**Kick-off: six-axis collaborative robot arm, 5 kg**

Small workshops want a robot arm for loading machines and packing beside their staff, without a fence. We will build about 1,000 a year. It is a middle-priced product.

What it must do:
- Carry 5 kg at the tool face, in any pose, with a reach of at least 800 mm from the base axis to the tool face.
- Turn every axis at least 150° each way from the arm standing straight up. The three axes nearest the base must reach 130°/s, the other three 160°/s.
- Return to a taught point within ±0.1 mm.
- Notice a collision and stop.
- Hold its load when power fails. From standstill, the tool may sink by 20 mm at most. A fitter must be able to free any joint without power.

What it must fit:
- Floor or bench plate: four M8 screws and two 6 mm dowels, all on a 148 mm circle.
- Tools: ISO 9409-1-50-4-M6 face, and an eight-pin M8 socket that gives up to 24 V at 0.8 A.
- Supply: 48 V from a separate cabinet, about 200 W in typical work.

Conditions and handling:
- IP54, 0 to 45 °C.
- No cable outside the arm, where it would snag.
- Two people set it up by hand, so it may weigh 30 kg at most.
- The arm must come apart at any joint from outside, with hand tools.

We are a metalworking and assembly shop with some plastics moulding. Moulds should open in two halves without slides, and assembly is by hand at a few benches. At this volume, we can't pay for separate tooling at every joint.

**Design reasoning**

**What the shoulder has to hold**

The worst case is the whole arm stretched out level. I choose 408 mm from shoulder to elbow and 376 mm from elbow to wrist. Near-equal links let the tool come back close to the base. The wrist adds offsets of 102.5 and 94 mm, which reach 139 mm together when they lie in the arm's plane. The tool face is then 408 + 376 + 139 = 923 mm from the shoulder axis, and the payload alone asks for 5 × 9.81 × 0.923 = 45 N m. With the arm's own weight I estimate 109 N m, to be confirmed on the first arm. At the first wrist axis the payload asks for 5 × 9.81 × 0.139 = 6.8 N m, and about 8.7 N m with the wrist's own weight.

**Two sizes of joint, three of each**

Those two loads differ by a factor of twelve. One joint size throughout would need the fewest tools, but I estimate a large module at 4.7 kg and a small one at 1.5 kg. Three more large ones would take the arm from 24 to about 34 kg, over the limit. Six tailored sizes would each need a casting die and a cap mould for 1,000 pieces a year. So I draw one T-shaped module in two sizes, and each die makes 3,000.

Each module's output bolts to the side branch of a neighbour, to the base or to a link. The wrist is therefore offset. A wrist with three crossing axes would be easier to program, but needs housings of its own. The elbow casting brings the forearm back by 121.5 mm, so it folds beside the upper arm with 121.5 − 58 − 37.5 = 26 mm between them.

**Gear, motor and what each axis gives**

A planetary gear with 3 arcminutes of play would let the tool wander 0.8 mm at 923 mm. That rules it out against ±0.1 mm. I take strain wave units with their own crossed roller bearings, size 25 and size 14. The flexible spline stands still and the rigid ring turns, which gives 121:1 and 101:1.

The large frameless motor gives 1.65 N m continuously. Less 0.1 for seal drag, and at 70% efficiency, the joint gives 1.55 × 121 × 0.7 = 131 N m; I rate it at 130, under the gear's 140 average. Peak is held to 207 N m, under the gear's 217. The shoulder is the hard case. The elbow carries less, and the base axis only accelerates the arm. The small motor gives (0.26 − 0.05) × 101 × 0.65 = 13.8 N m, rated at 13, with a peak of 34 against the gear's 36. All three wrist axes use it, and the first is the most loaded. The roller bearings' moment load still has to be checked with the gear's supplier.

At 130°/s the large motor turns at 2,620 rpm, and at 160°/s the small one at 2,690. Both are below the speed at which they still give rated torque, about 3,000 and 3,100 rpm.

**A brake that costs little current**

Holding 109 N m takes about 0.9 N m at the motor. A spring-applied disc brake with two faces at 20 mm radius and friction of 0.3 needs 75 N of clamping, and its magnet must hold that off all day. I use a six-pointed star on the rotor instead, and a pin that a spring of 1 to 3 N pushes between the points. A solenoid holds the pin down with 1.5 W, or 1.2 W in the wrist.

The price is a small drop before a point meets the pin. At most it is 60° of motor, which is 0.5° at a large joint. If shoulder, elbow and first wrist axis all drop by a full pitch, the tool sinks 8 + 4.5 + 1.4 = 14 mm before the pins bite.

A rigid star would shear the pin or overload the gear in a fast stop. So it is clamped between two bronze washers by a wave spring, of 250 N in the large joints. With friction of 0.2 to 0.35 at 13.6 mm mean radius, it slips at about 165 to 285 N m of the joint. That is above the load and below the gear's momentary limit of 395. The solenoid's tail comes through the drive board as a button, so a fitter takes off the cap, supports the arm and presses.

**Joints that open from outside**

Screws driven from inside a link can't be reached once the gear is in place. I leave a gap of 5 mm (wrist 4) behind each output flange and give the flange ten keyholes. The hexagon screws stand loose in the neighbour's face; the flange passes over their heads, twists by 9° (wrist 11°), and a thin spanner tightens them through the gap. Ten M4 at 5 kN, on a 50 mm radius with friction of 0.15, pass 375 N m, against the 207 peak and the 285 at which the brake slips at the latest. Ten M3 pass about 120, against 34 and 39. A slit acetal ring and a stretched rubber band then cover the gap. The upper arm has room outside its tube, so its ends take plain socket screws under plastic shells.

**Castings and tubes**

Housings, base and elbow are A356-T6, gravity die cast and machined. Pressure die casting needs dearer dies, and its trapped gas would blister in the heat treatment. The branch is pocketed between ribs, with 2° of draft, so that less of it stays thick. Gear seat, motor seat and rear pilot are bored in one chucking, so they share an axis. The elbow needs a sand core.

The upper arm is a 6061 tube, Ø86 with a 3 mm wall. At 207 N m it sees only 13 MPa; stiffness sets its size, as a Ø60 tube with the same wall would bend three times as far. The forearm is Ø75. Both are bonded to turned ends in a jig that sets the axes parallel. The forearm's joint, 22 mm long on Ø70, sees about 2.4 MPa of shear at the elbow's peak torque. What the adhesive bears in fatigue and at 45 °C has yet to be set against that.

The caps are ABS, drawn straight off a core. Output and forearm flanges are 7075, because the screw washers bear on narrow strips beside the keyholes. An M3 screw's 3.6 kN on 14 mm² makes 257 MPa there, and 6061 yields at 240 to 275.

**Wires through the middle**

Slip rings would allow endless turning, which nobody asks for. A steel tube runs through each motor instead, with a bore of 13 mm (wrist 8). One 48 V pair and one CAN pair run from the base socket to the tool board in seven sections. Six of them cross a joint. They are gripped with it at mid-travel, so they twist 175° either way. The shortest of the six twists over 142 mm, or 1.2° per mm. The same tube turns the absolute encoder behind the motor. I sense collisions from motor current, because six torque sensors don't suit a middle price.

**Building and servicing**

Each module is built on the bench: stator, rotor set and gear from the front, then end shield, brake and encoders from the rear. The arm grows from the base outward. Boards are screwed down once the wires are tied under them, and caps, shells and bands go on last. Service runs the same way back.

**Check against the brief**

- Payload: to be tested. Motors and gears have enough torque by calculation, 109 N m against 130 at the shoulder and 8.7 against 13 in the wrist, but the roller bearings' moment load is still open. So is the large motor's lasting torque in its closed housing at 45 °C, which has to be worked out before release.
- Reach: met. With the tool pointing straight out, its face is at 408 + 376 + 94 = 878 mm, against 800.
- Travel: met, except by the shoulder on a flat floor. Software allows 175°, but with the upper arm upright, the folded wrist meets the shoulder about 11° before the elbow's end, which leaves 164°. On a flat floor, the elbow touches down at about 98° of shoulder turn, so 150° there needs a pedestal, which I still have to ask of the buyer. There are no hard stops, so this rests on the controller.
- Speeds: met by calculation. The drives are rated at 150 and 180°/s, but beside people the limits for the collision stop will hold the arm slower. Whether that is fast enough for the workshops is open until the buyer answers.
- Repeatability: to be tested. One count of the 17-bit encoder is 0.044 mm at full stretch.
- Collision stop: to be tested. Gear friction blurs the current signal. So the controller needs safety-rated limits on speed and torque, which aren't in the model yet. They are set on the first arm, before anyone works beside it, by contact forces measured to ISO/TS 15066, also on a hand in the 26 mm beside the upper arm. They cost cycle time.
- Sinking: missed. The stars' pitch alone gives 14 mm, and their slip as they catch the load adds to that. With friction of 0.2, the shoulder slips by 8 × 109/(165 − 109) = 15.6 mm, so the tool sinks about 30. Each large joint needs a second pin and solenoid, a quarter turn from the first toward the branch, and so half a pitch out of step with it. A guard screw and the drive board's supply terminal must make room, and the new solenoid's leads need a way to the board. The guard has to be drawn afresh, because a second window would cut it in two. The pitch then gives 8/2 + 4.5/2 + 1.4 = 7.7 mm, which leaves 12 for the slip. With friction of 0.2, the shoulder alone still slips by 4 × 109/(165 − 109) = 7.8 mm, so an arm heavier than I estimate could still use up the rest. The second pins cost 4.5 W and a second button to press. The solenoid forces are what I ask of the supplier, and the star's 0.8 mm gap can stray by 0.55 mm.
- Freeing a joint, and parting the arm from outside: met.
- Floor plate, tool face and M8 socket: met. The port's 0.8 A is to be tested.
- 48 V: met. 200 W typical, IP54 and 0 to 45 °C: to be tested.
- No outside cable: met. One weak spot is the first wrist board, whose terminal takes the thick supply wires only bare and tightly bent. It must give way to a larger one that takes them in ferrules.
- Mass: met, about 24 kg against 30.
- Two-part moulds: met for the plastic parts, missed for the housings, whose dies need a side core for the branch. A sand core, as in the elbow, must take its place; the foundry has yet to confirm that it can form the narrow pockets, down to 3 mm wide in the wrist. The model doesn't have this core yet. Shared tooling: met. Price: not costed.

**A load that sinks too far, a touch felt too late**

The model that follows doesn't have the second brake pins. They hold up its release, and so do the large motor's lasting torque, which has yet to be worked out, and the contact forces, which have yet to be measured.

design.py (build123d, millimetres) builds the pieces and their assembly, and ends with product, the parts list, where each made piece names the folder of its shop programs. Its other words: bodies: what moves as one, the first standing still; joins: how the copies of a body hold; joints: a tree, each at 0 in the pose drawn; stops: copies that meet at the end of a range; couples: gears, screws, belts and cables; followers: pushed along until they touch; springs: their two ends; order: each copy with the way it comes from, and how far; show: about six seconds of the product at work; stands: false if it is held, hung or bolted down; mounted: what a wall, door or bench holds; yearly: how many are made in a year; spec: the ratings, loads, sizes and flows of such a product; drives: what moves each axis; tools: tool points with their payload; harnesses: wires and cables with their ends, holds and runs, cut to length; tolerances: datums, sizes and fits that matter, by piece. Part 1 of 3:

FILE: design.py
"""Six-axis collaborative arm, 5 kg: three large and three small joint modules, two tubes and an elbow."""
import functools
import math
from collections import namedtuple

from build123d import *


# ---------------------------------------------------------------- links and pose
SHOULDER_HEIGHT, SHOULDER_OFFSET = 122, 140.5
UPPER_ARM, ELBOW_OFFSET, FOREARM = 408, 121.5, 376
WRIST_OFFSET, TOOL_OFFSET = 102.5, 94
TRAVEL = 175  # each way, from the arm standing straight up; the controller keeps to it, and keeps the folded wrist off the shoulder
POSE = {1: 0, 2: -56, 3: 92, 4: -59, 5: 90, 6: 0}

# ---------------------------------------------------------------- fits and threads
LEAD = 0.5  # lead-in chamfer
BREAK = 0.3  # broken edge
PILOT = 0.015  # a side, off a locating spigot
CLOSE = 0.005  # a side, off the spigots that centre the wave generator and the encoders
FLANGE_PLAY = 0.06  # a side, off a flange that is twisted into its recess
BOND = 0.05  # a side, adhesive gap
SLIP = 0.01  # a side, gap for retaining compound
PRESS = 0.005  # a side, on a bearing's pressed seat
TIGHT = 0.02  # a side, on steel that is pressed into aluminium
PITCH = {2: 0.4, 2.5: 0.45, 3: 0.5, 4: 0.7, 6: 1, 8: 1}  # M8 is the fine thread of the tool socket
CLEAR = {2: 2.4, 2.5: 2.9, 3: 3.4, 4: 4.5, 8: 9}
CAP_HEAD = {2: 3.8, 2.5: 4.5, 3: 5.5, 4: 7}  # ISO 4762
CAP_KEY = {2: 1.5, 2.5: 2, 3: 2.5, 4: 3}
COUNTERBORE = {2: 4.3, 2.5: 5, 3: 6, 4: 7.5}
HEX_HEAD = {3: (5.5, 2), 4: (7, 2.8)}  # ISO 4017
WASHER = {3: (6, 0.5), 4: (8, 1.5)}  # hardened, captive under a hexagon head; the diameters are those of ISO 10673 S
SUNK_HEAD = 2.24  # ISO 10642, times the thread
SUNK = 0.2  # heads lie so far under their face
FACE_ANGLES = [side * a for side in (1, -1) for a in range(30, 151, 30)]  # the ten screws of an interface
LOCATOR, LOCATOR_LENGTH, LOCATOR_SLOT = 2, 4, 4
HUB_SCREW, HUB_SCREW_LENGTH, HUB_DISC, HUB_STOP = 2.5, 6, 2.5, 0.8
UNIT_SCREW, SOLENOID_SCREW_LENGTH, SOLENOID_FOOT = 2.5, 6, 1.5
SET_SCREW, SET_SCREW_LENGTH, HUB_COLLAR, RING_COLLAR = 2, 4, 3.6, 3  # the encoders' hubs
POST, POST_FLATS, POST_STUD, TIE_POST = 3, 5, 5, 16  # M3 standoffs
SHIELD_SCREW, CAP_SCREW_LENGTH = 4, 6
BOARD = 1.6
GASKET, GASKET_GAP = 3, 2  # foam, squeezed 25 to 42% over the scatter of the standoffs
LAND = 2  # a keyhole flange stands so far out of its recess: the sliding ring and the band's lip run on its rim
BAND_LIP, BAND_PLAY, LIP_TIP, BAND_HUG = 0.9, 0.3, 0.3, 0.35  # a lip's root, the band's end play, the running lip's tip, and its back's stretch on the ring
RING_SLIT = 1.5
STAR_POINTS, STAR, BRAKE_GAP, STAR_ROOM = 6, 2, 0.8, 1  # the star's gap over pin and sleeve, and to solenoid and guard
SLEEVE_LIP, SLEEVE_FLOOR, PIN_FOOT, PIN_CROWN, BEARING_SPRING = 0.7, 1, 0.5, 1.5, 1.5
STROKE = BRAKE_GAP + STAR
GUARD_WALL, GUARD_DRAFT, GUARD_GAP, GUARD_EAR, GUARD_ANGLES = 1, 3, 0.6, 5, [35, 165]
SEAL_CONE, SEAL_ROOM = (1.4, 2.5), 2  # rise and length of a lip seal's lead-in, ISO 6194-1, and the room for it before the bearing
PIN_PLAY, SLEEVE_VENT = 0.04, 2
RIB, CAST_DRAFT, MOULD_DRAFT = 3, 2, 2
FLARE, FLARE_LENGTH, BEAD, BEAD_HEIGHT = 0.8, 5, 1.3, 4


class Module:
    """Sizes of a joint module. Z is its axis, from the output to the cap; X is the axis of its branch."""

    def __init__(self, **sizes):
        self.__dict__.update(sizes)
        self.plate = self.recess + LAND
        self.face = self.rim - self.recess
        self.front = self.face - self.offset
        self.brim = self.front + self.recess
        self.lip = self.front + self.plate
        self.mouth = self.lip + self.spanner_gap
        self.end = self.mouth + self.ring_seat
        self.spline_z = self.front + self.web
        self.inner_z = self.spline_z + self.spline_h
        self.outer_z = self.inner_z + 0.5
        self.hat_z = self.outer_z + self.outer_h
        self.carrier_z = self.hat_z + self.hat_h
        self.shoulder = self.carrier_z + self.carrier_h
        self.wave_z = self.spline_z + 0.5
        self.seal_z = self.carrier_z - self.boss_h
        self.bearing_z = self.seal_z + self.seal[2] + SEAL_ROOM
        self.core_end = self.core_z + self.core_h
        self.rear_z = self.seat - self.shield_spigot
        self.deck = self.seat + self.shield_h
        self.star_z = self.deck + SLEEVE_LIP + BRAKE_GAP
        self.spring_z = self.star_z + STAR + self.lining[1]
        self.clip_z = self.spring_z + self.spring[2]
        self.tail_z = self.clip_z + 2 * self.clip[2] + 0.1
        self.encoder_z = self.tail_z + HUB_COLLAR
        self.absolute_z = self.encoder_z + self.steady[2] + 0.5
        self.tube_end = self.absolute_z + self.encoder_h + RING_COLLAR
        self.post_top = self.board_z + BOARD + self.cap_post
        self.pin_r = self.star_r + self.pin / 4
        self.pin_floor = self.rear_z + SLEEVE_FLOOR
        self.pin_top = self.star_z - BRAKE_GAP
        self.solenoid_z = self.star_z + STAR + STAR_ROOM
        self.guard_r = self.star_r + STAR_ROOM + GUARD_WALL


LARGE = Module(
    name="Large", offset=SHOULDER_OFFSET, r=60, neck_r=59, branch_r=58, rim=66, blend=6, slant=13, slant_z=49, top=84, cap_corner=5,
    swoosh=[(-62, 11), (-48, 14), (-22, 32), (4, 40), (34, 29), (62, 8)],  # the styling step, as heights above the neighbour's rim
    recess=5, flange_r=56, face_circle=100, face_screw=4, face_screw_length=16, keyhole=8.5, twist=9,
    spanner_gap=5, ring_seat=2, ring_r=56.8, ring_wall=1.1, band_wall=1.6, stretch=0.8, hub_r=45, web=8.5,
    gear=25, ratio=121, rated=130, peak=207, speed=150,
    gear_r=55, spline_r=42.5, cup_r=31, race_r=45, spline_h=10, outer_h=19.5, hat_h=3.5, hat_r=42.5, o_ring=(88, 1.5), spline_ring=(65, 1.5),
    gear_screw=4, gear_circle=102, gear_screws=12, gear_screw_length=35,
    output_circle=77, output_screws=16, output_screw_length=20,
    wave_screw=3, wave_circle=29, wave_screw_length=12, collar_r=19, shaft_bore=16,
    carrier_h=4, boss_r=25, boss_h=11, seal=(30, 40, 5), front_bearing=(25, 37, 7), rear_bearing=(20, 32, 7), bearings=(6805, 6804, 6702),
    stator_r=44, gap_r=27, core_z=-23.5, core_h=32, winding=8, rotor_bore=24, lead=(35.5, 180), lead_hole=10,
    seat=24, pilot_r=42.5, room_r=55, shield_spigot=5, shield_h=7, shield_circle=99, shield_angles=[68, 160, 200, 292], shield_screw_length=10,
    star_r=25, star_root=17, star_point=(8, 4), lining=(34, 1), flats=18.4, spring=(20.4, 26, 2), spacer_r=14, clip=(19, 25, 1.2),
    solenoid=(16, 19, 22), plunger=(2.5, 6), pin=8, pin_bore=5.5, sleeve=11, pin_spring=(0.4, 5, 10, 21), brake_angle=105,
    encoder_r=18, encoder_h=4, tail=18, reader_r=33, reader_angle=255, reader_screw_length=25,
    tube=(13, 15), tube_seal=(15, 21, 3), steady=(15, 21, 4), disc_r=18, hub_boss_r=10, hub_circle=28,
    board_z=61, board_r=53, board_hole=9, bundle=5.1, flat=44, post_circle=96, post_angles=[45, 135, 225, 315], cap_post=16,
    window=(22, 38), pocket_rings=[(16, 38), (41, 53)], pocket_depth=30, cap_wall=3,
    sockets={"J1": (22, 10), "J2": (0, -39), "J3": (29, -10), "J4": (0, 20), "J5": (-42.5, -11.5), "J6": (14, 31), "J7": (13, -33), "J8": (25, -23)},
    shaft_tails=(38, 33), branch_tails=(45, 55),  # of the supply pair and the bus pair
)
SMALL = Module(
    name="Small", offset=WRIST_OFFSET, r=38.5, neck_r=37.7, branch_r=37.3, rim=47, blend=6, slant=14, slant_z=32, top=56.5, cap_corner=3,
    swoosh=[(-40, 9.5), (-31, 11.5), (-14, 23.5), (2, 28.5), (22, 21.5), (40, 8.5)],
    recess=4, flange_r=35.5, face_circle=61, face_screw=3, face_screw_length=12, keyhole=6.8, twist=11,
    spanner_gap=4, ring_seat=2, ring_r=36, ring_wall=1, band_wall=1.3, stretch=0.65, hub_r=26.5, web=6.5,
    gear=14, ratio=101, rated=13, peak=34, speed=180,
    gear_r=35, spline_r=25, cup_r=18, race_r=27, spline_h=6, outer_h=13.5, hat_h=2.5, hat_r=26.5, o_ring=(56, 1), spline_ring=(37.5, 0.8),
    gear_screw=3, gear_circle=64, gear_screws=8, gear_screw_length=25,
    output_circle=44, output_screws=8, output_screw_length=16,
    wave_screw=2, wave_circle=20, wave_screw_length=8, collar_r=12.5, shaft_bore=11,
    carrier_h=3, boss_r=16.5, boss_h=7.5, seal=(22, 28, 4), front_bearing=(17, 26, 5), rear_bearing=(15, 24, 5), bearings=(6803, 6802, 6700),
    stator_r=25, gap_r=15, core_z=-19.5, core_h=19, winding=5, rotor_bore=17, lead=(20, 200), lead_hole=6,
    seat=9, pilot_r=24, room_r=34.5, shield_spigot=3, shield_h=6, shield_circle=58, shield_angles=[40, 155, 205, 320], shield_screw_length=8,
    star_r=16, star_root=11.5, star_point=(5, 2.5), lining=(22, 0.8), flats=13.4, spring=(15.4, 20, 0.8), spacer_r=10, clip=(14.3, 19, 1),
    solenoid=(10, 14, 16), plunger=(1.5, 4.5), pin=6, pin_bore=4.2, sleeve=8, pin_spring=(0.3, 3.8, 8, 14.5), brake_angle=112,
    encoder_r=11.5, encoder_h=3, tail=13, reader_r=20, reader_angle=245, reader_screw_length=20,
    tube=(8, 10), tube_seal=(10, 14, 3), steady=(10, 15, 4), disc_r=13.5, hub_boss_r=7, hub_circle=19,
    board_z=38, board_r=33.5, board_hole=8, bundle=3.3, flat=27, post_circle=57, post_angles=[60, 180, 300], cap_post=10,
    window=(16, 24), pocket_rings=[(12, 22), (25, 33)], pocket_depth=12, cap_wall=2,
    sockets={"J1": (11, 6), "J2": (-1, -26.5), "J3": (18, -5.5), "J4": (2, 13), "J5": (-20.8, 0), "J6": (9, 17), "J7": (8, -19), "J8": (18, -14)},  # a layout of its own
    shaft_tails=(24, 26), branch_tails=(27, 40), bare_tail=28,
)
READER_WIDTH, READER_SPAN, NOTCH_CORNER, BUTTON, BUTTON_HEIGHT = 18, 11, 3.5, 3.5, 8
GROOVE_PITCH, GROOVE, GROOVE_DEPTH, GROOVE_FIELD_R, PLAIN_PANEL = 4, 2, 0.7, 53, (22, 70)  # the large cap's ribs
CROWN, CROWN_INSET, FACET_Y, FACET_ANGLE = 1.2, 3.5, 19, 14  # the small cap's raised top
SCALLOP, SCALLOP_DEPTH = 7.5, 4  # its screw wells open to the rim

UPPER_TUBE = (80, 86)
COLLAR_BAND, COLLAR_END, COLLAR_NOSE_R, SHELL_WALL, SHELL_SEAM, SHELL_DRAFT = 73, 93, 45, 2, 0.15, 0.6
SHELL_SCREW, SHELL_SCREW_AT, SHELL_SEAT, SHELL_POCKET, SHELL_BOSS = (2.2, 16), (50.5, 79), 9, 4.6, 7.6
COLLAR_TOP, COLLAR_SLEEVE_R, COLLAR_SOCKET, COLLAR_GRIP, COLLAR_SCREW_LENGTH = 86, 46, 23, 8.5, 16
COLLAR_GROOVE_R, COLLAR_GROOVE = 54.5, 2  # a bead in the shells lies in it
SHELL_LEAD = 5  # degrees by which a shell's two bores open toward its seam
FORE_TUBE = (69, 75)
FORE_SPIGOT_R, FORE_SPIGOT, FORE_BORE_R, FORE_RELIEF_R, FORE_WEB = 35, 22, 21, 31.5, 5
ELBOW_RIM, ELBOW_STRAIGHT, ELBOW_THROAT = 60, 3, 2
ELBOW_AXIS = ELBOW_OFFSET + LARGE.brim  # the forearm's centreline above the elbow's large rim
ELBOW_WALL, ELBOW_FLANGE, ELBOW_MOUTHS = 4.5, (17, 15), (43, 25)

BASE_R, BASE_RIM, BASE_CONE, BASE_NECK_R = 86, 21, 24, 60
BASE_TOP = SHOULDER_HEIGHT + LARGE.brim
BASE_WELL_R, BASE_FLOOR, BASE_POCKET = 43, 8, (50, 79, 14)
BASE_CIRCLE, BASE_BOLT, BASE_SPOT, BASE_DOWEL = 148, 8, 16, 6
BASE_BREAK = 0.4  # on the cut edges that a hand meets
BOSS_WIDTH, BOSS_TOP, BOSS_FACE, SOCKET_Z = 38, 39, 87, 20
SOCKET_PLATE, SOCKET_PLATE_H, SOCKET_PITCH, SOCKET_BORE, SOCKET_DEPTH = 33, 2.5, 26.5, 22, 14
SOCKET_THREAD, SOCKET_NOSE, COVER_FLATS, COVER_H, SOCKET_SCREW_LENGTH = 24, 8, 29, 10, 8
EARTH_AT, EARTH_PAD, EARTH_TOP, EARTH_SCREW_LENGTH = (8, 26), 14, 12, 8
EARTH_LUG, EARTH_WASHER = 1, (4.3, 8, 0.8)
TIE_MOUNT, TIE_MOUNT_X = (12.5, 4), -22

TOOL_R, TOOL_SEAM, TOOL_STEP = 37.5, -67, -87.5
TOOL_BOSS, TOOL_RECESS, TOOL_RECESS_DEPTH, TOOL_CIRCLE, TOOL_THREAD, TOOL_PIN = 63, 31.5, 6, 50, 6, 6  # ISO 9409-1-50-4-M6
TOOL_ROOM_R, TOOL_RING_BORE_R, TOOL_SPIGOT, TOOL_SCREW_CIRCLE, TOOL_SCREW_LENGTH = 27.5, 24, 2, 63, 12
TOOL_LEDGE, TOOL_WELL_R, TOOL_FLOOR, TOOL_BOARD_R, TOOL_BOARD_CIRCLE = -81.5, 20, -85, 26.5, 46
TOOL_POST, TOOL_POST_FLATS = 10, 4  # it holds the board, and the harness is tied to it
TOOL_SOCKETS = {"J1": (2, 12), "J2": (9, 0), "J3": (1, -12)}
PORT_NETS = ["GND", "+24V", "DIO0", "DIO1", "DIO2", "DIO3", "AI0", "AI1"]
PORT_Z, PORT_SEAT, PORT_SPOT, PORT_THREAD, PORT_TAIL, PORT_NUT, PORT_NOSE = -76, 36, 13, 8, 8, 3, 11


# ---------------------------------------------------------------- features
Holes = namedtuple("Holes", "plane spots d depth thread sink cone ream", defaults=(0, None, 0, False))


def polar(r, angle):
    return r * math.cos(math.radians(angle)), r * math.sin(math.radians(angle))


def tan(angle):
    return math.tan(math.radians(angle))


def circle(d, angles):
    """Places on a bolt circle: at the given angles, or so many evenly spaced astride the X axis."""
    if isinstance(angles, int):
        angles = [(k + 0.5) * 360 / angles for k in range(angles)]
    return [polar(d / 2, a) for a in angles]


def above(z):
    return Plane.XY.offset(z)


def below(z):
    return Plane((0, 0, z), x_dir=(1, 0, 0), z_dir=(0, 0, -1))


def beside(x, z=0):
    """A face that looks outward along X; its own X points up."""
    return Plane((x, 0, z), x_dir=(0, 0, 1), z_dir=(math.copysign(1, x), 0, 0))


def tapped(plane, spots, d, engaged):
    """Blind threads, with room for the tap past the screw and for the drill past the tap."""
    run_out = round(1.5 * PITCH[d] + 0.1, 1)
    return Holes(plane, spots, d, engaged + 2 * run_out, engaged + run_out)


def sunk(d):
    """Counterbore for a socket cap screw."""
    return COUNTERBORE[d], d + SUNK


def chamfered(corners):
    """The outline through (r, z) corners; a third number chamfers its corner."""
    points = []
    for before, here, after in zip(corners[-1:] + corners[:-1], corners, corners[1:] + corners[:1]):
        for other in (before, after) if len(here) > 2 else (here,):
            share = here[2] / math.dist(here[:2], other[:2]) if len(here) > 2 else 0
            points.append((here[0] + (other[0] - here[0]) * share, here[1] + (other[1] - here[1]) * share))
    return points


def half_section(corners):
    with BuildSketch(Plane.XZ) as sketch:
        with BuildLine():
            Polyline(*chamfered(corners), close=True)
        make_face()
    return sketch.sketch


def band(r0, r1, z0, z1):
    return half_section([(r0, z0), (r1, z0), (r1, z1), (r0, z1)])


def drill(*sets):
    """Cuts sets of holes into the part that is being built."""
    for h in sets:
        core = (h.d - PITCH[h.d] if h.thread else h.d) / 2
        wall = [(h.d / 2, 0)]
        if h.sink:
            wall = [(h.sink[0] / 2, 0), (h.sink[0] / 2, -h.sink[1]), (h.d / 2, -h.sink[1])]
        if h.cone:
            wall = [(h.cone / 2, 0), (h.d / 2, (h.d - h.cone) / 2)]
        wall += [(h.d / 2, -h.thread), (core, -h.thread), (core, -h.depth)] if 0 < h.thread < h.depth else [(h.d / 2, -h.depth)]
        cutter = Solid.revolve(half_section([(0, 0), *wall, (0, -h.depth)]).face(), 360, Axis.Z)
        with Locations(*seats(h)):
            add(cutter, mode=Mode.SUBTRACT)


def seats(h, lift=0):
    """A location at each hole of a set, with Z pointing out of it."""
    return [h.plane.location * Pos(u, v, lift) for u, v in h.spots]


# ---------------------------------------------------------------- hole sets of a module
def face_holes(j, plane):
    return tapped(plane, circle(j.face_circle, FACE_ANGLES), j.face_screw, j.face_screw_length - WASHER[j.face_screw][1] - j.plate)


def gear_threads(j):
    return tapped(below(j.shoulder), circle(j.gear_circle, j.gear_screws), j.gear_screw, j.outer_z + j.gear_screw_length - j.shoulder)


def gear_holes(j, z0, z1):
    return Holes(below(z0), circle(j.gear_circle, j.gear_screws), CLEAR[j.gear_screw], z1 - z0)


def output_holes(j):
    return Holes(below(j.front), circle(j.output_circle, j.output_screws), CLEAR[j.gear_screw], j.web, sink=sunk(j.gear_screw))


def output_threads(j):
    return Holes(below(j.inner_z), output_holes(j).spots, j.gear_screw, 9, 9)


def hub_threads(j):
    return Holes(below(j.front + HUB_DISC), circle(j.hub_circle, 4), HUB_SCREW, j.web - HUB_DISC, j.web - HUB_DISC)


def hub_holes(j):
    return Holes(below(j.front), circle(j.hub_circle, 4), CLEAR[HUB_SCREW], HUB_DISC, cone=SUNK_HEAD * HUB_SCREW)


def locator_thread(j):
    return tapped(beside(j.flange_r - FLANGE_PLAY, j.front + j.recess / 2), [(0, 0)], LOCATOR, LOCATOR_LENGTH)


def wave_holes(j):
    return Holes(below(j.wave_z), circle(j.wave_circle, 4), CLEAR[j.wave_screw], j.spline_h, sink=sunk(j.wave_screw))


def wave_threads(j):
    return tapped(below(j.outer_z), circle(j.wave_circle, 4), j.wave_screw, j.wave_screw_length + sunk(j.wave_screw)[1] - j.spline_h)


def shield_holes(j):
    return Holes(above(j.deck), circle(j.shield_circle, j.shield_angles), CLEAR[SHIELD_SCREW], j.shield_h, sink=sunk(SHIELD_SCREW))


def shield_threads(j):
    return tapped(above(j.seat), shield_holes(j).spots, SHIELD_SCREW, j.shield_screw_length + sunk(SHIELD_SCREW)[1] - j.shield_h)


def post_threads(j):
    return Holes(above(j.deck), circle(j.post_circle, j.post_angles), POST, j.shield_h, j.shield_h)


def unit_threads(j, r, span, angle):
    """Two threads through the end shield, astride a radial line."""
    spread = math.degrees(math.atan2(span / 2, r))
    depth = j.deck - j.rear_z
    return Holes(above(j.deck), circle(2 * math.hypot(r, span / 2), [angle - spread, angle + spread]), UNIT_SCREW, depth, depth)


def solenoid_ears(j):
    """The radius of the point midway between the solenoid's two screws, and the distance between them."""
    return j.pin_r + 1.5, j.solenoid[1] + 6


def solenoid_threads(j):
    return unit_threads(j, *solenoid_ears(j), j.brake_angle)


def reader_threads(j):
    return unit_threads(j, j.reader_r, READER_SPAN, j.reader_angle)


def guard_threads(j):
    depth = j.deck - j.rear_z
    return Holes(above(j.deck), circle(2 * j.guard_r + GUARD_EAR + 1, GUARD_ANGLES), UNIT_SCREW, depth, depth)


def lead_hole(j):
    return Holes(above(j.deck), [polar(*j.lead)], j.lead_hole, j.deck - j.rear_z, cone=j.lead_hole + 2 * BREAK)


def sleeve_hole(j):
    return Holes(above(j.deck), [polar(j.pin_r, j.brake_angle)], j.sleeve, j.deck - j.rear_z, cone=j.sleeve + 2 * BREAK, ream=True)


def tie_thread(j):
    depth = j.deck - j.rear_z
    return Holes(above(j.deck), [(j.pilot_r - POST_FLATS / 2, 0)], POST, depth, depth)


def set_thread(bore, z):
    """For the set screw of an encoder's hub."""
    return Holes(beside(-bore / 2 - SET_SCREW_LENGTH, z), [(0, 0)], SET_SCREW, SET_SCREW_LENGTH + 0.5, SET_SCREW_LENGTH + 0.5)


def motor_set_thread(j):
    return set_thread(j.tail, j.tail_z + HUB_COLLAR / 2)


def output_set_thread(j):
    return set_thread(j.tube[1], j.tube_end - RING_COLLAR / 2)


# ---------------------------------------------------------------- housing and cap
def slanted(j, lift=0):
    """The plane of the rear opening, raised along the module's axis."""
    c, s = polar(1, j.slant)
    return Plane((0, 0, j.slant_z + lift), x_dir=(-c, 0, -s), z_dir=(-s, 0, c))


def rim_outline(j, r, lift=0):
    with BuildSketch(slanted(j, lift)) as sketch:
        Ellipse(r / polar(1, j.slant)[0], r)
    return sketch.sketch


@functools.cache
def housing_skin(j, stock=0):
    """The outside of a housing: barrel, blended branch, styling step and flared rim."""
    with BuildPart() as part:
        with Locations((0, 0, j.mouth - stock)):
            Cylinder(j.r, j.top - j.mouth, rotation=(0, 0, 180), align=(Align.CENTER, Align.CENTER, Align.MIN))
        with BuildSketch(Plane((0, 0, 0), x_dir=(0, 0, -1), z_dir=(1, 0, 0))):
            Circle(j.branch_r)
        extrude(amount=j.rim + 2 * j.blend)
        fillet(part.edges().filter_by(GeomType.BSPLINE), j.blend)
        split(bisect_by=slanted(j, stock), keep=Keep.BOTTOM)
        split(bisect_by=Plane.YZ.offset(j.rim + stock), keep=Keep.BOTTOM)
        flare = (FLARE + BREAK) / FLARE_LENGTH
        loft([rim_outline(j, j.r - BREAK, -FLARE_LENGTH), rim_outline(j, j.r + FLARE + flare * stock, stock)], ruled=True)
        with BuildPart(mode=Mode.SUBTRACT):
            with BuildSketch(Plane.XZ):
                with BuildLine():
                    step = Spline(*[(x, j.brim + rise) for x, rise in j.swoosh])
                    Polyline(step @ 1, (j.swoosh[-1][0], j.front), (j.swoosh[0][0], j.front), step @ 0)
                make_face()
            extrude(amount=j.rim, both=True)
            Cylinder(j.neck_r, 4 * j.top, rotation=(0, 0, 180), mode=Mode.SUBTRACT)
    return part.part


def sector(r0, r1, a0, a1, rib, corner):
    """A pocket's outline between two radii and two radial ribs."""
    with BuildSketch() as sketch:
        Circle(r1)
        Circle(r0, mode=Mode.SUBTRACT)
        Polygon((0, 0), polar(2 * r1, a0), polar(2 * r1, a1), align=None, mode=Mode.INTERSECT)
        for angle in (a0, a1):
            Rectangle(4 * r1, rib, rotation=angle, mode=Mode.SUBTRACT)
        fillet(sketch.vertices(), corner)
    return sketch.sketch


def drafted_pocket(plane, r0, r1, a0, a1, rib, corner, depth, over):
    """A cast pocket that sinks from the plane by depth, and stands over it by over."""
    with BuildPart() as part:
        steps = [(z, -z * tan(CAST_DRAFT)) for z in (over, -depth)]
        loft([plane.offset(z) * sector(r0 + e, r1 - e, a0, a1, rib + 2 * e, corner - e) for z, e in steps], ruled=True)
    return part.part


@functools.cache
def branch_pockets(j, over=0.5):
    """The pockets between the ribs of the branch face, and the wire window."""
    plane = beside(j.face)
    width, reach = j.window
    inner = drafted_pocket(plane, *j.pocket_rings[0], 0, 30, RIB, 1.5, j.pocket_depth, over)
    outer = drafted_pocket(plane, *j.pocket_rings[1], 0, 30, 2 * j.face_screw + 1, 2, j.pocket_depth, over)
    with BuildPart() as part:
        add([inner.rotate(Axis.X, angle) for angle in range(60, 300, 30)] + [outer.rotate(Axis.X, angle) for angle in range(30, 330, 30)])
        Cylinder(j.r - 1.5, 4 * j.top, rotation=(0, 0, 180), mode=Mode.SUBTRACT)
        grow = 2 * over * tan(CAST_DRAFT)
        with BuildSketch(plane.offset(over)):
            SlotCenterPoint(((reach - width / 2) / 2, 0), (0, 0), width + grow)
        extrude(amount=j.stator_r + 4 - j.face - over, taper=CAST_DRAFT)
    return part.part


def housing_bore(j):
    """Gear seat, stator seat and the end shield's pilot, all cut in one chucking."""
    seat = j.stator_r + BOND
    return [(j.gear_r + BREAK, j.mouth), (j.gear_r, j.mouth + BREAK), (j.gear_r, j.shoulder), (seat + LEAD, j.shoulder),
            (seat, j.shoulder + LEAD), (seat, j.core_end), (j.pilot_r, j.core_end), (j.pilot_r, j.seat)]


def room_wall(j, z):
    """Radius of the cast room behind the end shield's seat."""
    return j.room_r + (z - j.seat) * tan(1)


def locator_slot(j, plane):
    with BuildSketch(plane) as sketch:
        Circle(j.flange_r)
        with Locations((j.flange_r, 0)):
            Rectangle(10, LOCATOR_SLOT)
    return sketch.sketch


def interface(j, plane):
    """Cuts the recess for a keyhole flange, the locating screw's slot and the ten threads."""
    extrude(locator_slot(j, plane), amount=j.recess + 1, mode=Mode.SUBTRACT)
    drill(face_holes(j, plane))


def make_housing(j):
    with BuildPart() as part:
        add(housing_skin(j))
        revolve(half_section([(0, j.mouth), *housing_bore(j), (j.room_r, j.seat), (room_wall(j, j.top), j.top), (0, j.top)]), mode=Mode.SUBTRACT)
        revolve(band(j.ring_r, j.r, j.mouth, j.end), mode=Mode.SUBTRACT)
        interface(j, beside(j.face))
        add(branch_pockets(j), mode=Mode.SUBTRACT)
        drill(gear_threads(j), shield_threads(j))
    return part.part


def facets(j, wall):
    """What the small cap's two sloping sides take off its top."""
    with BuildSketch(Plane.YZ) as sketch:
        Polygon((FACET_Y, j.top - wall), (FACET_Y + j.r, j.top - wall - j.r * tan(FACET_ANGLE)), (FACET_Y + j.r, j.top + 1), (FACET_Y, j.top + 1), align=None)
        mirror(about=Plane.YZ)
    return sketch.sketch


def cap_body(j, wall=0):
    """The cap's outside or, with a wall, the room in it."""
    top = j.top - wall - (CROWN if j is SMALL else 0)
    r = lambda z: j.r + 0.2 - wall - (z - j.slant_z) * tan(MOULD_DRAFT)
    with BuildPart() as part:
        revolve(half_section([(0, 0), (r(0), 0), (r(top), top), (0, top)]))
        if j is SMALL and wall:  # the inside corner is round under the facets too
            extrude(facets(j, wall), amount=j.rim, both=True, mode=Mode.SUBTRACT)
        corner = part.faces().filter_by(GeomType.CONE).edges().filter_by_position(Axis.Z, j.board_z, j.top)
        fillet(corner, j.cap_corner - wall)
        if j is SMALL:
            with BuildSketch(above(top)):
                Circle(r(top) - CROWN_INSET)
            extrude(amount=CROWN, taper=30)
            extrude(facets(j, wall), amount=j.rim, both=True, mode=Mode.SUBTRACT)
    return part.part


def cap_seat(j):
    """Height of the faces under the cap's screw heads."""
    return j.post_top + 2


def scallops(j, wall=0):
    """From each screw well out through the cap's rim or, with a wall, what backs them inside."""
    with BuildSketch(above(j.top - SCALLOP_DEPTH - wall)) as sketch:
        for angle in j.post_angles:
            SlotCenterPoint(polar(j.r, angle), polar(j.post_circle / 2, angle), SCALLOP + 2 * wall)
    return sketch.sketch


@functools.cache
def cap_skin(j):
    well = COUNTERBORE[POST] / 2 + 0.2
    with BuildPart() as part:
        add(cap_body(j))
        split(bisect_by=slanted(j, GASKET_GAP))
        loft([rim_outline(j, j.r + BEAD, GASKET_GAP), rim_outline(j, j.r + BEAD - 0.05, BEAD_HEIGHT - 1), rim_outline(j, j.r - 1, BEAD_HEIGHT + 1.5)], ruled=True)
        if j is LARGE:
            with BuildSketch(above(j.top)):
                with GridLocations(GROOVE_PITCH, 1, 26, 1):
                    Rectangle(GROOVE, 2 * j.r)
                Circle(GROOVE_FIELD_R, mode=Mode.INTERSECT)
                Rectangle(PLAIN_PANEL[0] + GROOVE, PLAIN_PANEL[1], mode=Mode.SUBTRACT)
                with Locations(*post_threads(j).spots):
                    Circle(well + 2.6, mode=Mode.SUBTRACT)
            extrude(amount=-GROOVE_DEPTH, mode=Mode.SUBTRACT)
        else:
            extrude(scallops(j), amount=8, taper=-MOULD_DRAFT, mode=Mode.SUBTRACT)
        with BuildSketch(above(cap_seat(j))):
            with Locations(*post_threads(j).spots):
                Circle(well)
        extrude(amount=8, taper=-MOULD_DRAFT, mode=Mode.SUBTRACT)
    return part.part


@functools.cache
def cap_room(j):
    with BuildPart() as part:
        add(cap_body(j, j.cap_wall))
        if j is SMALL:
            extrude(scallops(j, j.cap_wall), amount=8, taper=-MOULD_DRAFT, mode=Mode.SUBTRACT)
        with Locations(*[(x, y, j.post_top) for x, y in post_threads(j).spots]):
            Cone(5, 5 + 8 * tan(MOULD_DRAFT), 8, align=(Align.CENTER, Align.CENTER, Align.MIN), mode=Mode.SUBTRACT)
            Cylinder(CLEAR[POST] / 2, cap_seat(j) - j.post_top, align=(Align.CENTER, Align.CENTER, Align.MIN))
    return part.part


def make_cap(j):
    with BuildPart() as part:
        add(cap_skin(j))
        add(cap_room(j), mode=Mode.SUBTRACT)
    return part.part


def gasket_radii(j):
    return j.r + FLARE - 3.5, j.r + FLARE


def make_gasket(j):
    with BuildPart() as part:
        with BuildSketch():
            for r, mode in zip(gasket_radii(j)[::-1], (Mode.ADD, Mode.SUBTRACT)):
                Ellipse(r / polar(1, j.slant)[0], r, mode=mode)
        extrude(amount=GASKET)
    return part.part


def sliding_ring_profile(j):
    """It bridges the spanner gap: its head lies on the housing's spigot, and its foot slides on the flange's rim."""
    outer, land, lean = j.ring_r + j.ring_wall, j.flange_r - FLANGE_PLAY + PIN_PLAY, 0.01 * (j.end - j.brim)
    foot, top = j.brim + BAND_PLAY + BAND_LIP, j.end - BAND_LIP
    return [(outer - lean, foot), (outer, top), (j.ring_r, top), (j.ring_r, j.mouth), (j.ring_r - lean, j.lip + 0.6), (land, j.lip + BREAK), (land, foot)]


def make_sliding_ring(j):
    """Slit, so that it opens over the housing."""
    with BuildPart() as part:
        revolve(half_section(sliding_ring_profile(j)))
        with Locations((j.ring_r, 0, j.mouth)):
            Box(8, RING_SLIT, 20, mode=Mode.SUBTRACT)
    return part.part


def band_profile(j):
    """As moulded: it is stretched over the ring, in the channel between the housing's shoulder and the neighbour's rim.
    One lip grips the spigot. The other runs in silicone grease round the flange's rim, so no length sets its pressure.
    Both are stretched by over twice what ISO 3302-1 M2 lets them stray"""
    inner, grip, tip = j.ring_r + j.ring_wall - BAND_HUG, j.ring_r - j.stretch, j.flange_r - j.stretch
    outer, toe = inner + j.band_wall, j.brim + BAND_PLAY
    return [(tip, toe), (outer, toe), (outer, j.end), (grip, j.end), (grip, j.end - BAND_LIP), (inner, j.end - BAND_LIP),
            (inner, toe + BAND_LIP), (tip + LEAD, toe + BAND_LIP), (tip, toe + LIP_TIP)]


def make_band(j):
    with BuildPart() as part:
        revolve(half_section(band_profile(j)))
    return part.part


# ---------------------------------------------------------------- the output side
def keyholes(j):
    with BuildSketch(above(j.front)) as sketch:
        for angle in FACE_ANGLES:
            seat, entry = circle(j.face_circle, [angle, angle + j.twist])
            SlotCenterPoint(((seat[0] + entry[0]) / 2, (seat[1] + entry[1]) / 2), seat, CLEAR[j.face_screw])
            with Locations(entry):
                Circle(j.keyhole / 2)
    return sketch.sketch


def output_flange_profile(j):
    rim, nose, sink = j.flange_r - FLANGE_PLAY, j.spline_z + 2, j.front + HUB_DISC
    return [(j.disc_r + 0.2, j.front), (rim, j.front, BREAK), (rim, j.lip, 0.2), (j.hub_r, j.lip), (j.hub_r, nose, BREAK), (j.spline_r + PILOT, nose, LEAD),
            (j.spline_r + PILOT, j.spline_z), (j.hub_boss_r, j.spline_z), (j.hub_boss_r, sink, LEAD), (j.disc_r + 0.2, sink)]


def make_output_flange(j):
    with BuildPart() as part:
        revolve(half_section(output_flange_profile(j)))
        extrude(keyholes(j), amount=j.plate, mode=Mode.SUBTRACT)
        drill(output_holes(j), hub_threads(j), locator_thread(j))
    return part.part


def shaft_hub_profile(j):
    sink, boss, nose, stop = j.front + HUB_DISC, j.hub_boss_r - PILOT, j.spline_z - 0.2, j.front + HUB_STOP
    bore, seat = j.tube[0] / 2 + 0.2, j.tube[1] / 2 - CLOSE - TIGHT
    return [(bore, j.front, BREAK), (j.disc_r, j.front, BREAK), (j.disc_r, sink, BREAK), (boss, sink), (boss, nose, BREAK), (seat, nose, BREAK), (seat, stop), (bore, stop)]


def make_shaft_hub(j):
    with BuildPart() as part:
        revolve(half_section(shaft_hub_profile(j)))
        drill(hub_holes(j))
    return part.part


def hollow_shaft_profile(j, stock=0):
    bore, r, stop = j.tube[0] / 2, j.tube[1] / 2 - CLOSE, j.front + HUB_STOP
    return [(bore, stop), (r + stock, stop, BREAK + stock), (r + stock, j.tube_end, BREAK + stock), (bore, j.tube_end, BREAK)]


def make_hollow_shaft(j):
    """Carries the wires through the rotor, and the output's angle back to the absolute encoder."""
    with BuildPart() as part:
        revolve(half_section(hollow_shaft_profile(j)))
    return part.part


def make_bush(hole, wall=0.75, grip=3, barb=0.12):
    """A barb, so far under the flange, holds it in its bore."""
    r = hole / 2
    with BuildPart() as part:
        revolve(half_section([(r - wall, -grip - 2), (r - BREAK, -grip - 2), (r + barb, -grip - 0.5), (r + barb, -grip), (r, -grip),
                              (r, 0), (r + 1, 0), (r + 1, 1), (r - wall, 1, LEAD)]))
    return part.part


def make_lead_bush(j):
    return make_bush(j.lead_hole, grip=j.deck - j.rear_z - 2)


def make_wire_bush(j):
    """The wires turn freely in it."""
    return make_bush(j.tube[0], 1)


def make_grommet(j):
    """Slit; it sits in the middle of the drive board and grips the wires that come up the hollow shaft."""
    bore, r = j.bundle / 2 - 0.1, j.board_hole / 2
    with BuildPart() as part:
        revolve(half_section([(bore, -1, LEAD), (r + 1, -1, BREAK), (r + 1, 0), (r, 0), (r, BOARD), (r + 1, BOARD), (r + 1, BOARD + 1, BREAK), (bore, BOARD + 1, LEAD)]))
    return part.part


# ---------------------------------------------------------------- strain wave gear, hat type
def face_groove(ring, cord, face, side):
    """For an O-ring, which it squeezes by a fifth."""
    return band(ring / 2 - 0.15 * cord, ring / 2 + 1.2 * cord, *sorted((face, face + side * 0.8 * cord)))


def make_circular_spline(j):
    with BuildPart() as part:
        revolve(half_section([(j.cup_r + 0.1, j.spline_z), (j.spline_r, j.spline_z, LEAD), (j.spline_r, j.inner_z), (j.cup_r + 0.1, j.inner_z)]))
        revolve(face_groove(*j.spline_ring, j.spline_z, 1), mode=Mode.SUBTRACT)
        drill(Holes(below(j.spline_z), output_holes(j).spots, CLEAR[j.gear_screw], j.spline_h))
    return part.part


def race(j, r):
    middle = (j.outer_z + j.hat_z) / 2
    return [(r, middle - 2), (r + 2, middle), (r, middle + 2)]


def make_roller_inner_ring(j):
    with BuildPart() as part:
        revolve(half_section([(j.cup_r + 1, j.inner_z), (j.race_r, j.inner_z), *race(j, j.race_r), (j.race_r, j.hat_z - 1), (j.cup_r + 1, j.hat_z - 1)]))
        drill(output_threads(j))
    return part.part


def make_roller_outer_ring(j):
    bore, r = j.race_r + 0.03, j.gear_r - PILOT
    with BuildPart() as part:
        revolve(half_section([(bore, j.outer_z), *race(j, bore), (bore, j.hat_z), (r, j.hat_z), (r, j.outer_z)]))
        drill(gear_holes(j, j.outer_z, j.hat_z))
    return part.part


def make_flexspline(j):
    r, skin = j.gear_r - PILOT, 0.5
    with BuildPart() as part:
        revolve(half_section([(j.cup_r - skin, j.wave_z), (j.cup_r, j.wave_z), (j.cup_r, j.hat_z), (r, j.hat_z), (r, j.carrier_z, BREAK),
                              (j.hat_r, j.carrier_z, BREAK), (j.hat_r, j.hat_z + skin), (j.cup_r - skin, j.hat_z + skin)]))
        revolve(face_groove(*j.o_ring, j.carrier_z, -1), mode=Mode.SUBTRACT)
        drill(gear_holes(j, j.hat_z, j.carrier_z))
    return part.part


def make_wave_generator(j):
    with BuildPart() as part:
        revolve(half_section([(j.tube_seal[1] / 2, j.wave_z), (j.cup_r - 0.55, j.wave_z), (j.cup_r - 0.55, j.outer_z), (j.tube_seal[1] / 2, j.outer_z, LEAD)]))
        drill(wave_holes(j))
    return part.part


def make_o_ring(bore, cord):
    with BuildPart() as part:
        Torus((bore + cord) / 2, cord / 2)
    return part.part


# ---------------------------------------------------------------- motor
def carrier_profile(j):
    """Its spigot centres it, and so the wave generator, in the gear itself; its rim is free in the housing."""
    r, spigot, seal, seat = j.gear_r - 0.1, j.hat_r - CLOSE, j.seal[1] / 2, j.front_bearing[1] / 2 + SLIP
    nose, stop = j.hat_z + 1.2, j.bearing_z + j.front_bearing[2]
    return [(seal, j.seal_z, LEAD), (j.boss_r, j.seal_z, LEAD), (j.boss_r, nose), (spigot, nose, BREAK), (spigot, j.carrier_z), (r, j.carrier_z, BREAK), (r, j.shoulder, LEAD),
            (j.boss_r, j.shoulder), (j.boss_r, stop + 1.5, BREAK), (seat - 1, stop + 1.5), (seat - 1, stop), (seat, stop), (seat, j.seal_z + j.seal[2], BREAK), (seal, j.seal_z + j.seal[2])]


def make_bearing_carrier(j):
    with BuildPart() as part:
        revolve(half_section(carrier_profile(j)))
        drill(gear_holes(j, j.carrier_z, j.shoulder))
    return part.part


def shaft_seats(j):
    """The rotor shaft's ground seats: radius, from, to."""
    step = j.bearing_z + j.front_bearing[2] - 0.2
    return {"pilot": (j.tube_seal[1] / 2 - CLOSE, j.outer_z - 2.5, j.outer_z), "seal": (j.seal[0] / 2, j.seal_z - 1, j.bearing_z),
            "front": (j.front_bearing[0] / 2 + PRESS, j.bearing_z, step), "rotor": (j.rotor_bore / 2 - 2 * SLIP, step, j.rear_z),
            "rear": (j.rear_bearing[0] / 2 + PRESS, j.rear_z, j.tail_z), "tail": (j.tail / 2 - CLOSE, j.tail_z, j.encoder_z - BREAK)}


def rotor_shaft_profile(j, stock=0):
    """A cone leads the seal's lip onto its land. Both bearings stop on shoulders of their catalogue's abutment size."""
    bore, (rise, run) = j.shaft_bore / 2, SEAL_CONE
    pilot, seal, front, rotor, rear, tail = ((r + stock, z0, z1) for r, z0, z1 in shaft_seats(j).values())
    return [(bore, pilot[1], BREAK), (*pilot[:2], BREAK + stock), (pilot[0], j.outer_z), (j.collar_r, j.outer_z, BREAK), (j.collar_r, seal[1], BREAK),
            seal[:2], (seal[0], seal[2] - run * (1 + stock / rise)), (seal[0] - stock - rise, seal[2]), front[:2], (front[0], front[2] - LEAD),
            rotor[:2], (rotor[0], rotor[2], 0.1 + stock), rear[:2], (rear[0], rear[2], 0.2 + stock / 2), tail[:2], (tail[0], tail[2], 0.2 + stock / 2), (bore, tail[2], BREAK)]


def flats_z(j):
    """Where the two flats for the friction washers begin."""
    return j.star_z - j.lining[1] - 0.5


def clip_groove(j):
    """DIN 471: radius, from, to."""
    return j.clip[0] / 2, j.clip_z - 0.1, j.clip_z + j.clip[2]


def make_rotor_shaft(j):
    root, z0, z1 = clip_groove(j)
    with BuildPart() as part:
        revolve(half_section(rotor_shaft_profile(j)))
        revolve(band(root, j.collar_r, z0, z1), mode=Mode.SUBTRACT)
        with BuildSketch(above(flats_z(j))):
            Circle(j.collar_r)
            Rectangle(2 * j.collar_r, j.flats, mode=Mode.SUBTRACT)
        extrude(amount=j.tail_z - flats_z(j), mode=Mode.SUBTRACT)
        drill(wave_threads(j))
    return part.part


def make_motor_rotor(j):
    """The neck of its hub holds the front bearing's inner ring against the shaft's shoulder."""
    bore, neck, r, nose = j.rotor_bore / 2, j.front_bearing[0] / 2 + 1.2, j.gap_r - 0.5, j.bearing_z + j.front_bearing[2]
    with BuildPart() as part:
        revolve(half_section([(bore, nose, BREAK), (neck, nose), (neck, j.core_z), (r, j.core_z, BREAK), (r, j.core_end, BREAK), (bore, j.core_end, BREAK)]))
    return part.part


def make_stator(j):
    with BuildPart() as part:
        revolve(band(j.gap_r, j.stator_r, j.core_z, j.core_end))
        z0, z1 = j.core_z - j.winding, j.core_end + j.winding
        revolve(half_section([(j.gap_r + 1, z0, 1), (j.pilot_r - 1, z0, 1), (j.pilot_r - 1, z1, 1), (j.gap_r + 1, z1, 1)]))
    return part.part


def make_ring(bore, outside, width, edge=BREAK):
    """A bought ring: encoder ring, lip seal or spring washer, without its lips, waves or teeth"""
    corners = [(bore / 2, 0), (outside / 2, 0), (outside / 2, width), (bore / 2, width)]
    with BuildPart() as part:
        revolve(half_section([(*c, edge) for c in corners] if edge else corners))
    return part.part


def ball_track(bore, outside, width, play):
    r = bore / 2 + 0.16 * (outside - bore) + play
    return [(r, 0), (r, width / 2 - 0.5), (r + 0.5, width / 2), (r, width / 2 + 0.5), (r, width)]


def make_bearing_inner(bore, outside, width):
    with BuildPart() as part:
        revolve(half_section([(bore / 2, 0, BREAK), *ball_track(bore, outside, width, 0), (bore / 2, width, BREAK)]))
    return part.part


def make_bearing_outer(bore, outside, width):
    with BuildPart() as part:
        revolve(half_section([(outside / 2, 0, BREAK), *ball_track(bore, outside, width, 0.03), (outside / 2, width, BREAK)]))
    return part.part


def make_circlip(groove, outside, thickness):
    """DIN 471."""
    with BuildPart() as part:
        with BuildSketch():
            with Locations((-0.4, 0)):
                Circle(outside / 2 - 0.4)
            eyes = [(groove / 2 + 1.5, side * 2.4) for side in (1, -1)]
            with Locations(*eyes):
                Circle(1.7)
                Circle(0.85, mode=Mode.SUBTRACT)
            Circle(groove / 2, mode=Mode.SUBTRACT)
            Rectangle(outside, 1.6, align=(Align.MIN, Align.CENTER), mode=Mode.SUBTRACT)
        extrude(amount=thickness)
    return part.part


def end_shield_profile(j):
    r, pilot, seat = j.room_r - 1, j.pilot_r - PILOT, j.rear_bearing[1] / 2
    stop = j.rear_z + j.rear_bearing[2] + BEARING_SPRING
    return [(seat, j.rear_z, BREAK), (pilot, j.rear_z, LEAD), (pilot, j.seat), (r, j.seat, BREAK), (r, j.deck, LEAD), (seat - 1.5, j.deck, BREAK), (seat - 1.5, stop), (seat, stop)]


def make_end_shield(j):
    with BuildPart() as part:
        revolve(half_section(end_shield_profile(j)))
        extrude(wire_notch(j, j.seat), amount=j.shield_h, mode=Mode.SUBTRACT)
        drill(shield_holes(j), post_threads(j), solenoid_threads(j), reader_threads(j), guard_threads(j), tie_thread(j), sleeve_hole(j), lead_hole(j))
    return part.part


# ---------------------------------------------------------------- brake, encoders and board
def brake_spacer_profile(j):
    bore, z0, z1 = j.rear_bearing[0] / 2 + 0.05, j.rear_z + j.rear_bearing[2], j.star_z - j.lining[1]
    return [(bore, z0), (bore + 1.35, z0), (bore + 1.35, z1 - 2), (j.spacer_r, z1 - 2, BREAK), (j.spacer_r, z1), (bore, z1, BREAK)]


def make_brake_spacer(j):
    """Backs the lower friction washer"""
    with BuildPart() as part:
        revolve(half_section(brake_spacer_profile(j)))
    return part.part


def make_friction_washer(j):
    """Keyed to the shaft's flats, one on each side of the star, so that nothing else slips"""
    with BuildPart() as part:
        with BuildSketch():
            Circle(j.lining[0] / 2)
        extrude(amount=j.lining[1])
        with BuildSketch() as hole:
            Circle(j.rear_bearing[0] / 2 + 0.12)
            Rectangle(j.lining[0], j.flats + 0.2, mode=Mode.INTERSECT)
            fillet(hole.vertices(), 1)
        extrude(amount=j.lining[1], mode=Mode.SUBTRACT)
    return part.part

def make_brake_star(j):
    """Six tapered points for the pin"""
    root, tip = (width / 2 for width in j.star_point)
    with BuildPart() as part:
        with BuildSketch() as star:
            with PolarLocations(0, STAR_POINTS, start_angle=j.brake_angle + 180 / STAR_POINTS):
                Polygon((j.star_root - 1, -root), (j.star_r, -tip), (j.star_r + 1, 0), (j.star_r, tip), (j.star_root - 1, root), align=None)
            Circle(j.star_r, mode=Mode.INTERSECT)
            Circle(j.star_root)
            fillet([v for v in star.vertices() if abs(v.Y) > 0.01 and math.hypot(v.X, v.Y) < j.star_root + 1], 1)
            fillet([v for v in star.vertices() if math.hypot(v.X, v.Y) > j.star_r - 0.1], BREAK)
            Circle(j.rear_bearing[0] / 2 + 0.12, mode=Mode.SUBTRACT)
        extrude(amount=STAR)
    return part.part


def brake_sleeve_profile(j):
    bore, r, vent = j.pin / 2, j.sleeve / 2 + TIGHT, SLEEVE_VENT / 2
    return [(vent, j.rear_z), (r, j.rear_z, BREAK), (r, j.deck), (r + 1, j.deck), (r + 1, j.pin_top), (bore, j.pin_top, BREAK), (bore, j.pin_floor), (vent, j.pin_floor)]


def make_brake_sleeve(j):
    """Guides the pin in the end shield and takes its side load; the floor has a vent"""
    with BuildPart() as part:
        revolve(half_section(brake_sleeve_profile(j)))
    return part.part


def brake_pin_profile(j, stock=0):
    r, bore, foot, roof = j.pin / 2 - PIN_PLAY + stock, j.pin_bore / 2, j.pin_floor + PIN_FOOT, j.pin_top - PIN_CROWN
    return [(bore, foot), (r, foot, BREAK + stock), (r, j.pin_top), (0, j.pin_top), (0, roof), (bore, roof)]


def make_brake_pin(j):
    """Drawn pushed down, as it stands while the arm has power; the spring inside lifts it between the star's points"""
    with BuildPart() as part:
        revolve(half_section(brake_pin_profile(j)))
    return part.part


def pin_spring_length(j):
    return j.pin_top - PIN_CROWN - j.pin_floor


def make_pin_spring(j):
    """Its sizes are wire, outside, coils and free length."""
    wire, outside = j.pin_spring[:2]
    with BuildPart() as part:
        revolve(band(outside / 2 - wire, outside / 2, 0, pin_spring_length(j)))
    return part.part


def plunger_profile(j, play=0):
    """Push rod, armature and tail; with play, the room in which they travel."""
    rod, armature = (d / 2 + play for d in j.plunger)
    z0, z1, button = j.solenoid_z + 6, j.solenoid_z + j.solenoid[2] - 1.5 - (0 if play else STROKE), j.board_z + BOARD + BUTTON_HEIGHT
    return [(0, j.pin_top), (rod, j.pin_top), (rod, z0), (armature, z0), (armature, z1), (rod, z1), (rod, button - 1), (BUTTON / 2, button - 1), (BUTTON / 2, button, BREAK), (0, button)]


def make_brake_plunger(j):
    """Its tail stands through the board: with the cap off, a finger on the button frees the brake"""
    with BuildPart() as part:
        revolve(half_section(plunger_profile(j)))
    return part.part


def make_brake_solenoid(j):
    """It stands over the pin on the two legs of its frame"""
    ear, span = solenoid_ears(j)
    x = ear - j.pin_r
    with BuildPart() as part:
        with BuildSketch(above(j.solenoid_z)):
            Rectangle(*j.solenoid[:2])
        extrude(amount=j.solenoid[2])
        with BuildSketch(above(j.deck)):
            SlotCenterPoint((x, 0), (x, span / 2), 5)
        extrude(amount=SOLENOID_FOOT)
        for width, mode in ((j.solenoid[1], Mode.ADD), (j.solenoid[1] - 2.4, Mode.SUBTRACT)):
            with BuildSketch(above(j.deck)):
                with Locations((x, 0)):
                    Rectangle(5, width)
            extrude(amount=j.solenoid_z - j.deck, mode=mode)
        drill(Holes(above(j.deck + SOLENOID_FOOT), [(x, span / 2), (x, -span / 2)], CLEAR[UNIT_SCREW], SOLENOID_FOOT))
        revolve(half_section(plunger_profile(j, 0.03)), mode=Mode.SUBTRACT)
    return part.part


def guard_outline(j, wall=0):
    """The guard's outside or, with a wall, the room in it: a hood over the star, and a neck round circlip and encoder hub."""
    lean, roof, top = tan(GUARD_DRAFT), j.solenoid_z + GUARD_WALL - wall, j.absolute_z - 1
    skirt, neck = j.guard_r - wall, j.encoder_r + STAR_ROOM + GUARD_WALL - wall
    return half_section([(0, j.deck), (skirt, j.deck), (skirt - (roof - j.deck) * lean, roof, 0.8 - wall / 2), (neck + (top - roof) * lean, roof, BREAK + wall / 2), (neck, top), (0, top)])


@functools.cache
def guard_room(j):
    """With a notch where the skirt steps over the lead bush."""
    with BuildPart() as part:
        revolve(guard_outline(j, GUARD_WALL))
        if j is SMALL:
            with BuildSketch(above(j.deck)):
                with Locations(polar(*j.lead)):
                    Circle(j.lead_hole / 2 + 1 + BREAK)
            extrude(amount=1 + BREAK, taper=GUARD_DRAFT)
    return part.part


def make_brake_guard(j):
    """Keeps the leads from all that turns with the brake. The solenoid and the encoder reader close its two windows"""
    with BuildPart() as part:
        revolve(guard_outline(j))
        with BuildSketch(above(j.deck)):
            for angle, spot in zip(GUARD_ANGLES, guard_threads(j).spots):
                SlotCenterPoint(polar(j.star_r, angle), spot, GUARD_EAR + 0.5)
        extrude(amount=SOLENOID_FOOT, taper=GUARD_DRAFT)
        add(guard_room(j), mode=Mode.SUBTRACT)
        for angle, width, z in ((j.brake_angle, j.solenoid[1], j.deck), (j.reader_angle, READER_WIDTH, j.encoder_z - GUARD_GAP)):
            with BuildSketch(above(z)):
                with PolarLocations(j.guard_r, 1, angle):
                    Rectangle(1.5 * j.guard_r, width + 2 * GUARD_GAP)
            extrude(amount=j.absolute_z - z, taper=-1, mode=Mode.SUBTRACT)
        drill(Holes(above(j.deck + SOLENOID_FOOT), guard_threads(j).spots, UNIT_SCREW + 0.2, SOLENOID_FOOT))
    return part.part


def motor_ring_bore(j):
    return j.tail + 2 * SET_SCREW_LENGTH - 2


def encoder_hub_profile(j):
    bore, r, ring, seat, top = j.tail / 2, j.tail / 2 + SET_SCREW_LENGTH, motor_ring_bore(j) / 2 - SLIP, j.steady[1] / 2 - PRESS, j.encoder_z + j.steady[2]
    return [(bore, j.tail_z, BREAK), (r, j.tail_z), (r, j.encoder_z), (ring, j.encoder_z), (ring, top, BREAK), (seat, top, BREAK), (seat, j.encoder_z), (bore, j.encoder_z)]


def make_encoder_hub(j):
    """On the rotor's tail: it carries the motor's encoder ring, and the bearing that steadies the hollow shaft"""
    with BuildPart() as part:
        revolve(half_section(encoder_hub_profile(j)))
        drill(motor_set_thread(j))
    return part.part


def make_output_encoder_ring(j):
    """Sold on a hub with a set screw; its nose is set down on the steady bearing's inner ring"""
    bore, nose, top = j.tube[1] / 2, j.encoder_z + j.steady[2], j.absolute_z + j.encoder_h
    with BuildPart() as part:
        revolve(half_section([(bore, nose), (bore + 0.7, nose), (bore + 0.7, j.absolute_z), (j.encoder_r, j.absolute_z, BREAK), (j.encoder_r, top, BREAK),
                              (bore + SET_SCREW_LENGTH, top), (bore + SET_SCREW_LENGTH, j.tube_end), (bore, j.tube_end)]))
        drill(output_set_thread(j))
    return part.part


def reader_holes(j):
    top = j.absolute_z + j.encoder_h
    return Holes(above(top), [(j.reader_r, side * READER_SPAN / 2) for side in (1, -1)], CLEAR[UNIT_SCREW], top - j.deck, sink=sunk(UNIT_SCREW))


def make_encoder_reader(j, z0, z1):
    """A read head beside its magnet ring; the two stand one on the other"""
    with BuildPart() as part:
        with BuildSketch(above(z0)):
            with Locations((j.encoder_r + 0.5, 0)):
                Rectangle(j.reader_r + 4 - j.encoder_r, READER_WIDTH, align=(Align.MIN, Align.CENTER))
        extrude(amount=z1 - z0)
        revolve(band(0, j.guard_r + 0.4, j.deck, j.encoder_z), mode=Mode.SUBTRACT)
        drill(reader_holes(j))
    return part.part


def wire_notch(j, z):
    with BuildSketch(above(z)) as sketch:
        with Locations((j.flat, 0)):
            RectangleRounded(30, j.window[0], NOTCH_CORNER, align=(Align.MIN, Align.CENTER))
    return sketch.sketch


def make_drive_board(j):
    with BuildPart() as part:
        with BuildSketch():
            Circle(j.board_r)
            Circle(j.board_hole / 2, mode=Mode.SUBTRACT)
            with Locations(*sleeve_hole(j).spots):
                Circle(BUTTON / 2 + 0.5, mode=Mode.SUBTRACT)
            with Locations(*post_threads(j).spots):
                Circle((POST + 0.2) / 2, mode=Mode.SUBTRACT)
        extrude(amount=BOARD)
        extrude(wire_notch(j, 0), amount=BOARD, mode=Mode.SUBTRACT)
    return part.part


def standoff_thread(length, d=POST):
    return Holes(above(length), [(0, 0)], d, 6, 6)


def make_standoff(length, d=POST, flats=POST_FLATS, stud=POST_STUD):
    with BuildPart() as part:
        with BuildSketch():
            RegularPolygon(flats / 2, 6, major_radius=False)
        extrude(amount=length)
        revolve(band(0, d / 2, -stud, 0))
        drill(standoff_thread(length, d))
    return part.part


# ---------------------------------------------------------------- base; its X points away from the socket
BASE_FACE = above(BASE_TOP - LARGE.recess)
BASE_BOLTS = Holes(above(BASE_CONE), circle(BASE_CIRCLE, 4), CLEAR[BASE_BOLT], BASE_CONE, sink=(BASE_SPOT, BASE_CONE - BASE_RIM + 2))
BASE_DOWELS = Holes(below(0), circle(BASE_CIRCLE, [90, 270]), BASE_DOWEL, 9, ream=True)
SOCKET_HOLE = Holes(beside(-BOSS_FACE, SOCKET_Z), [(0, 0)], SOCKET_BORE, BOSS_FACE - BASE_WELL_R + 5)
SOCKET_THREADS = tapped(SOCKET_HOLE.plane, circle(SOCKET_PITCH * math.sqrt(2), 4), UNIT_SCREW, SOCKET_SCREW_LENGTH + SUNK - SOCKET_PLATE_H)
EARTH_THREAD = tapped(above(EARTH_TOP), [EARTH_AT], 4, EARTH_SCREW_LENGTH - EARTH_LUG - EARTH_WASHER[2])
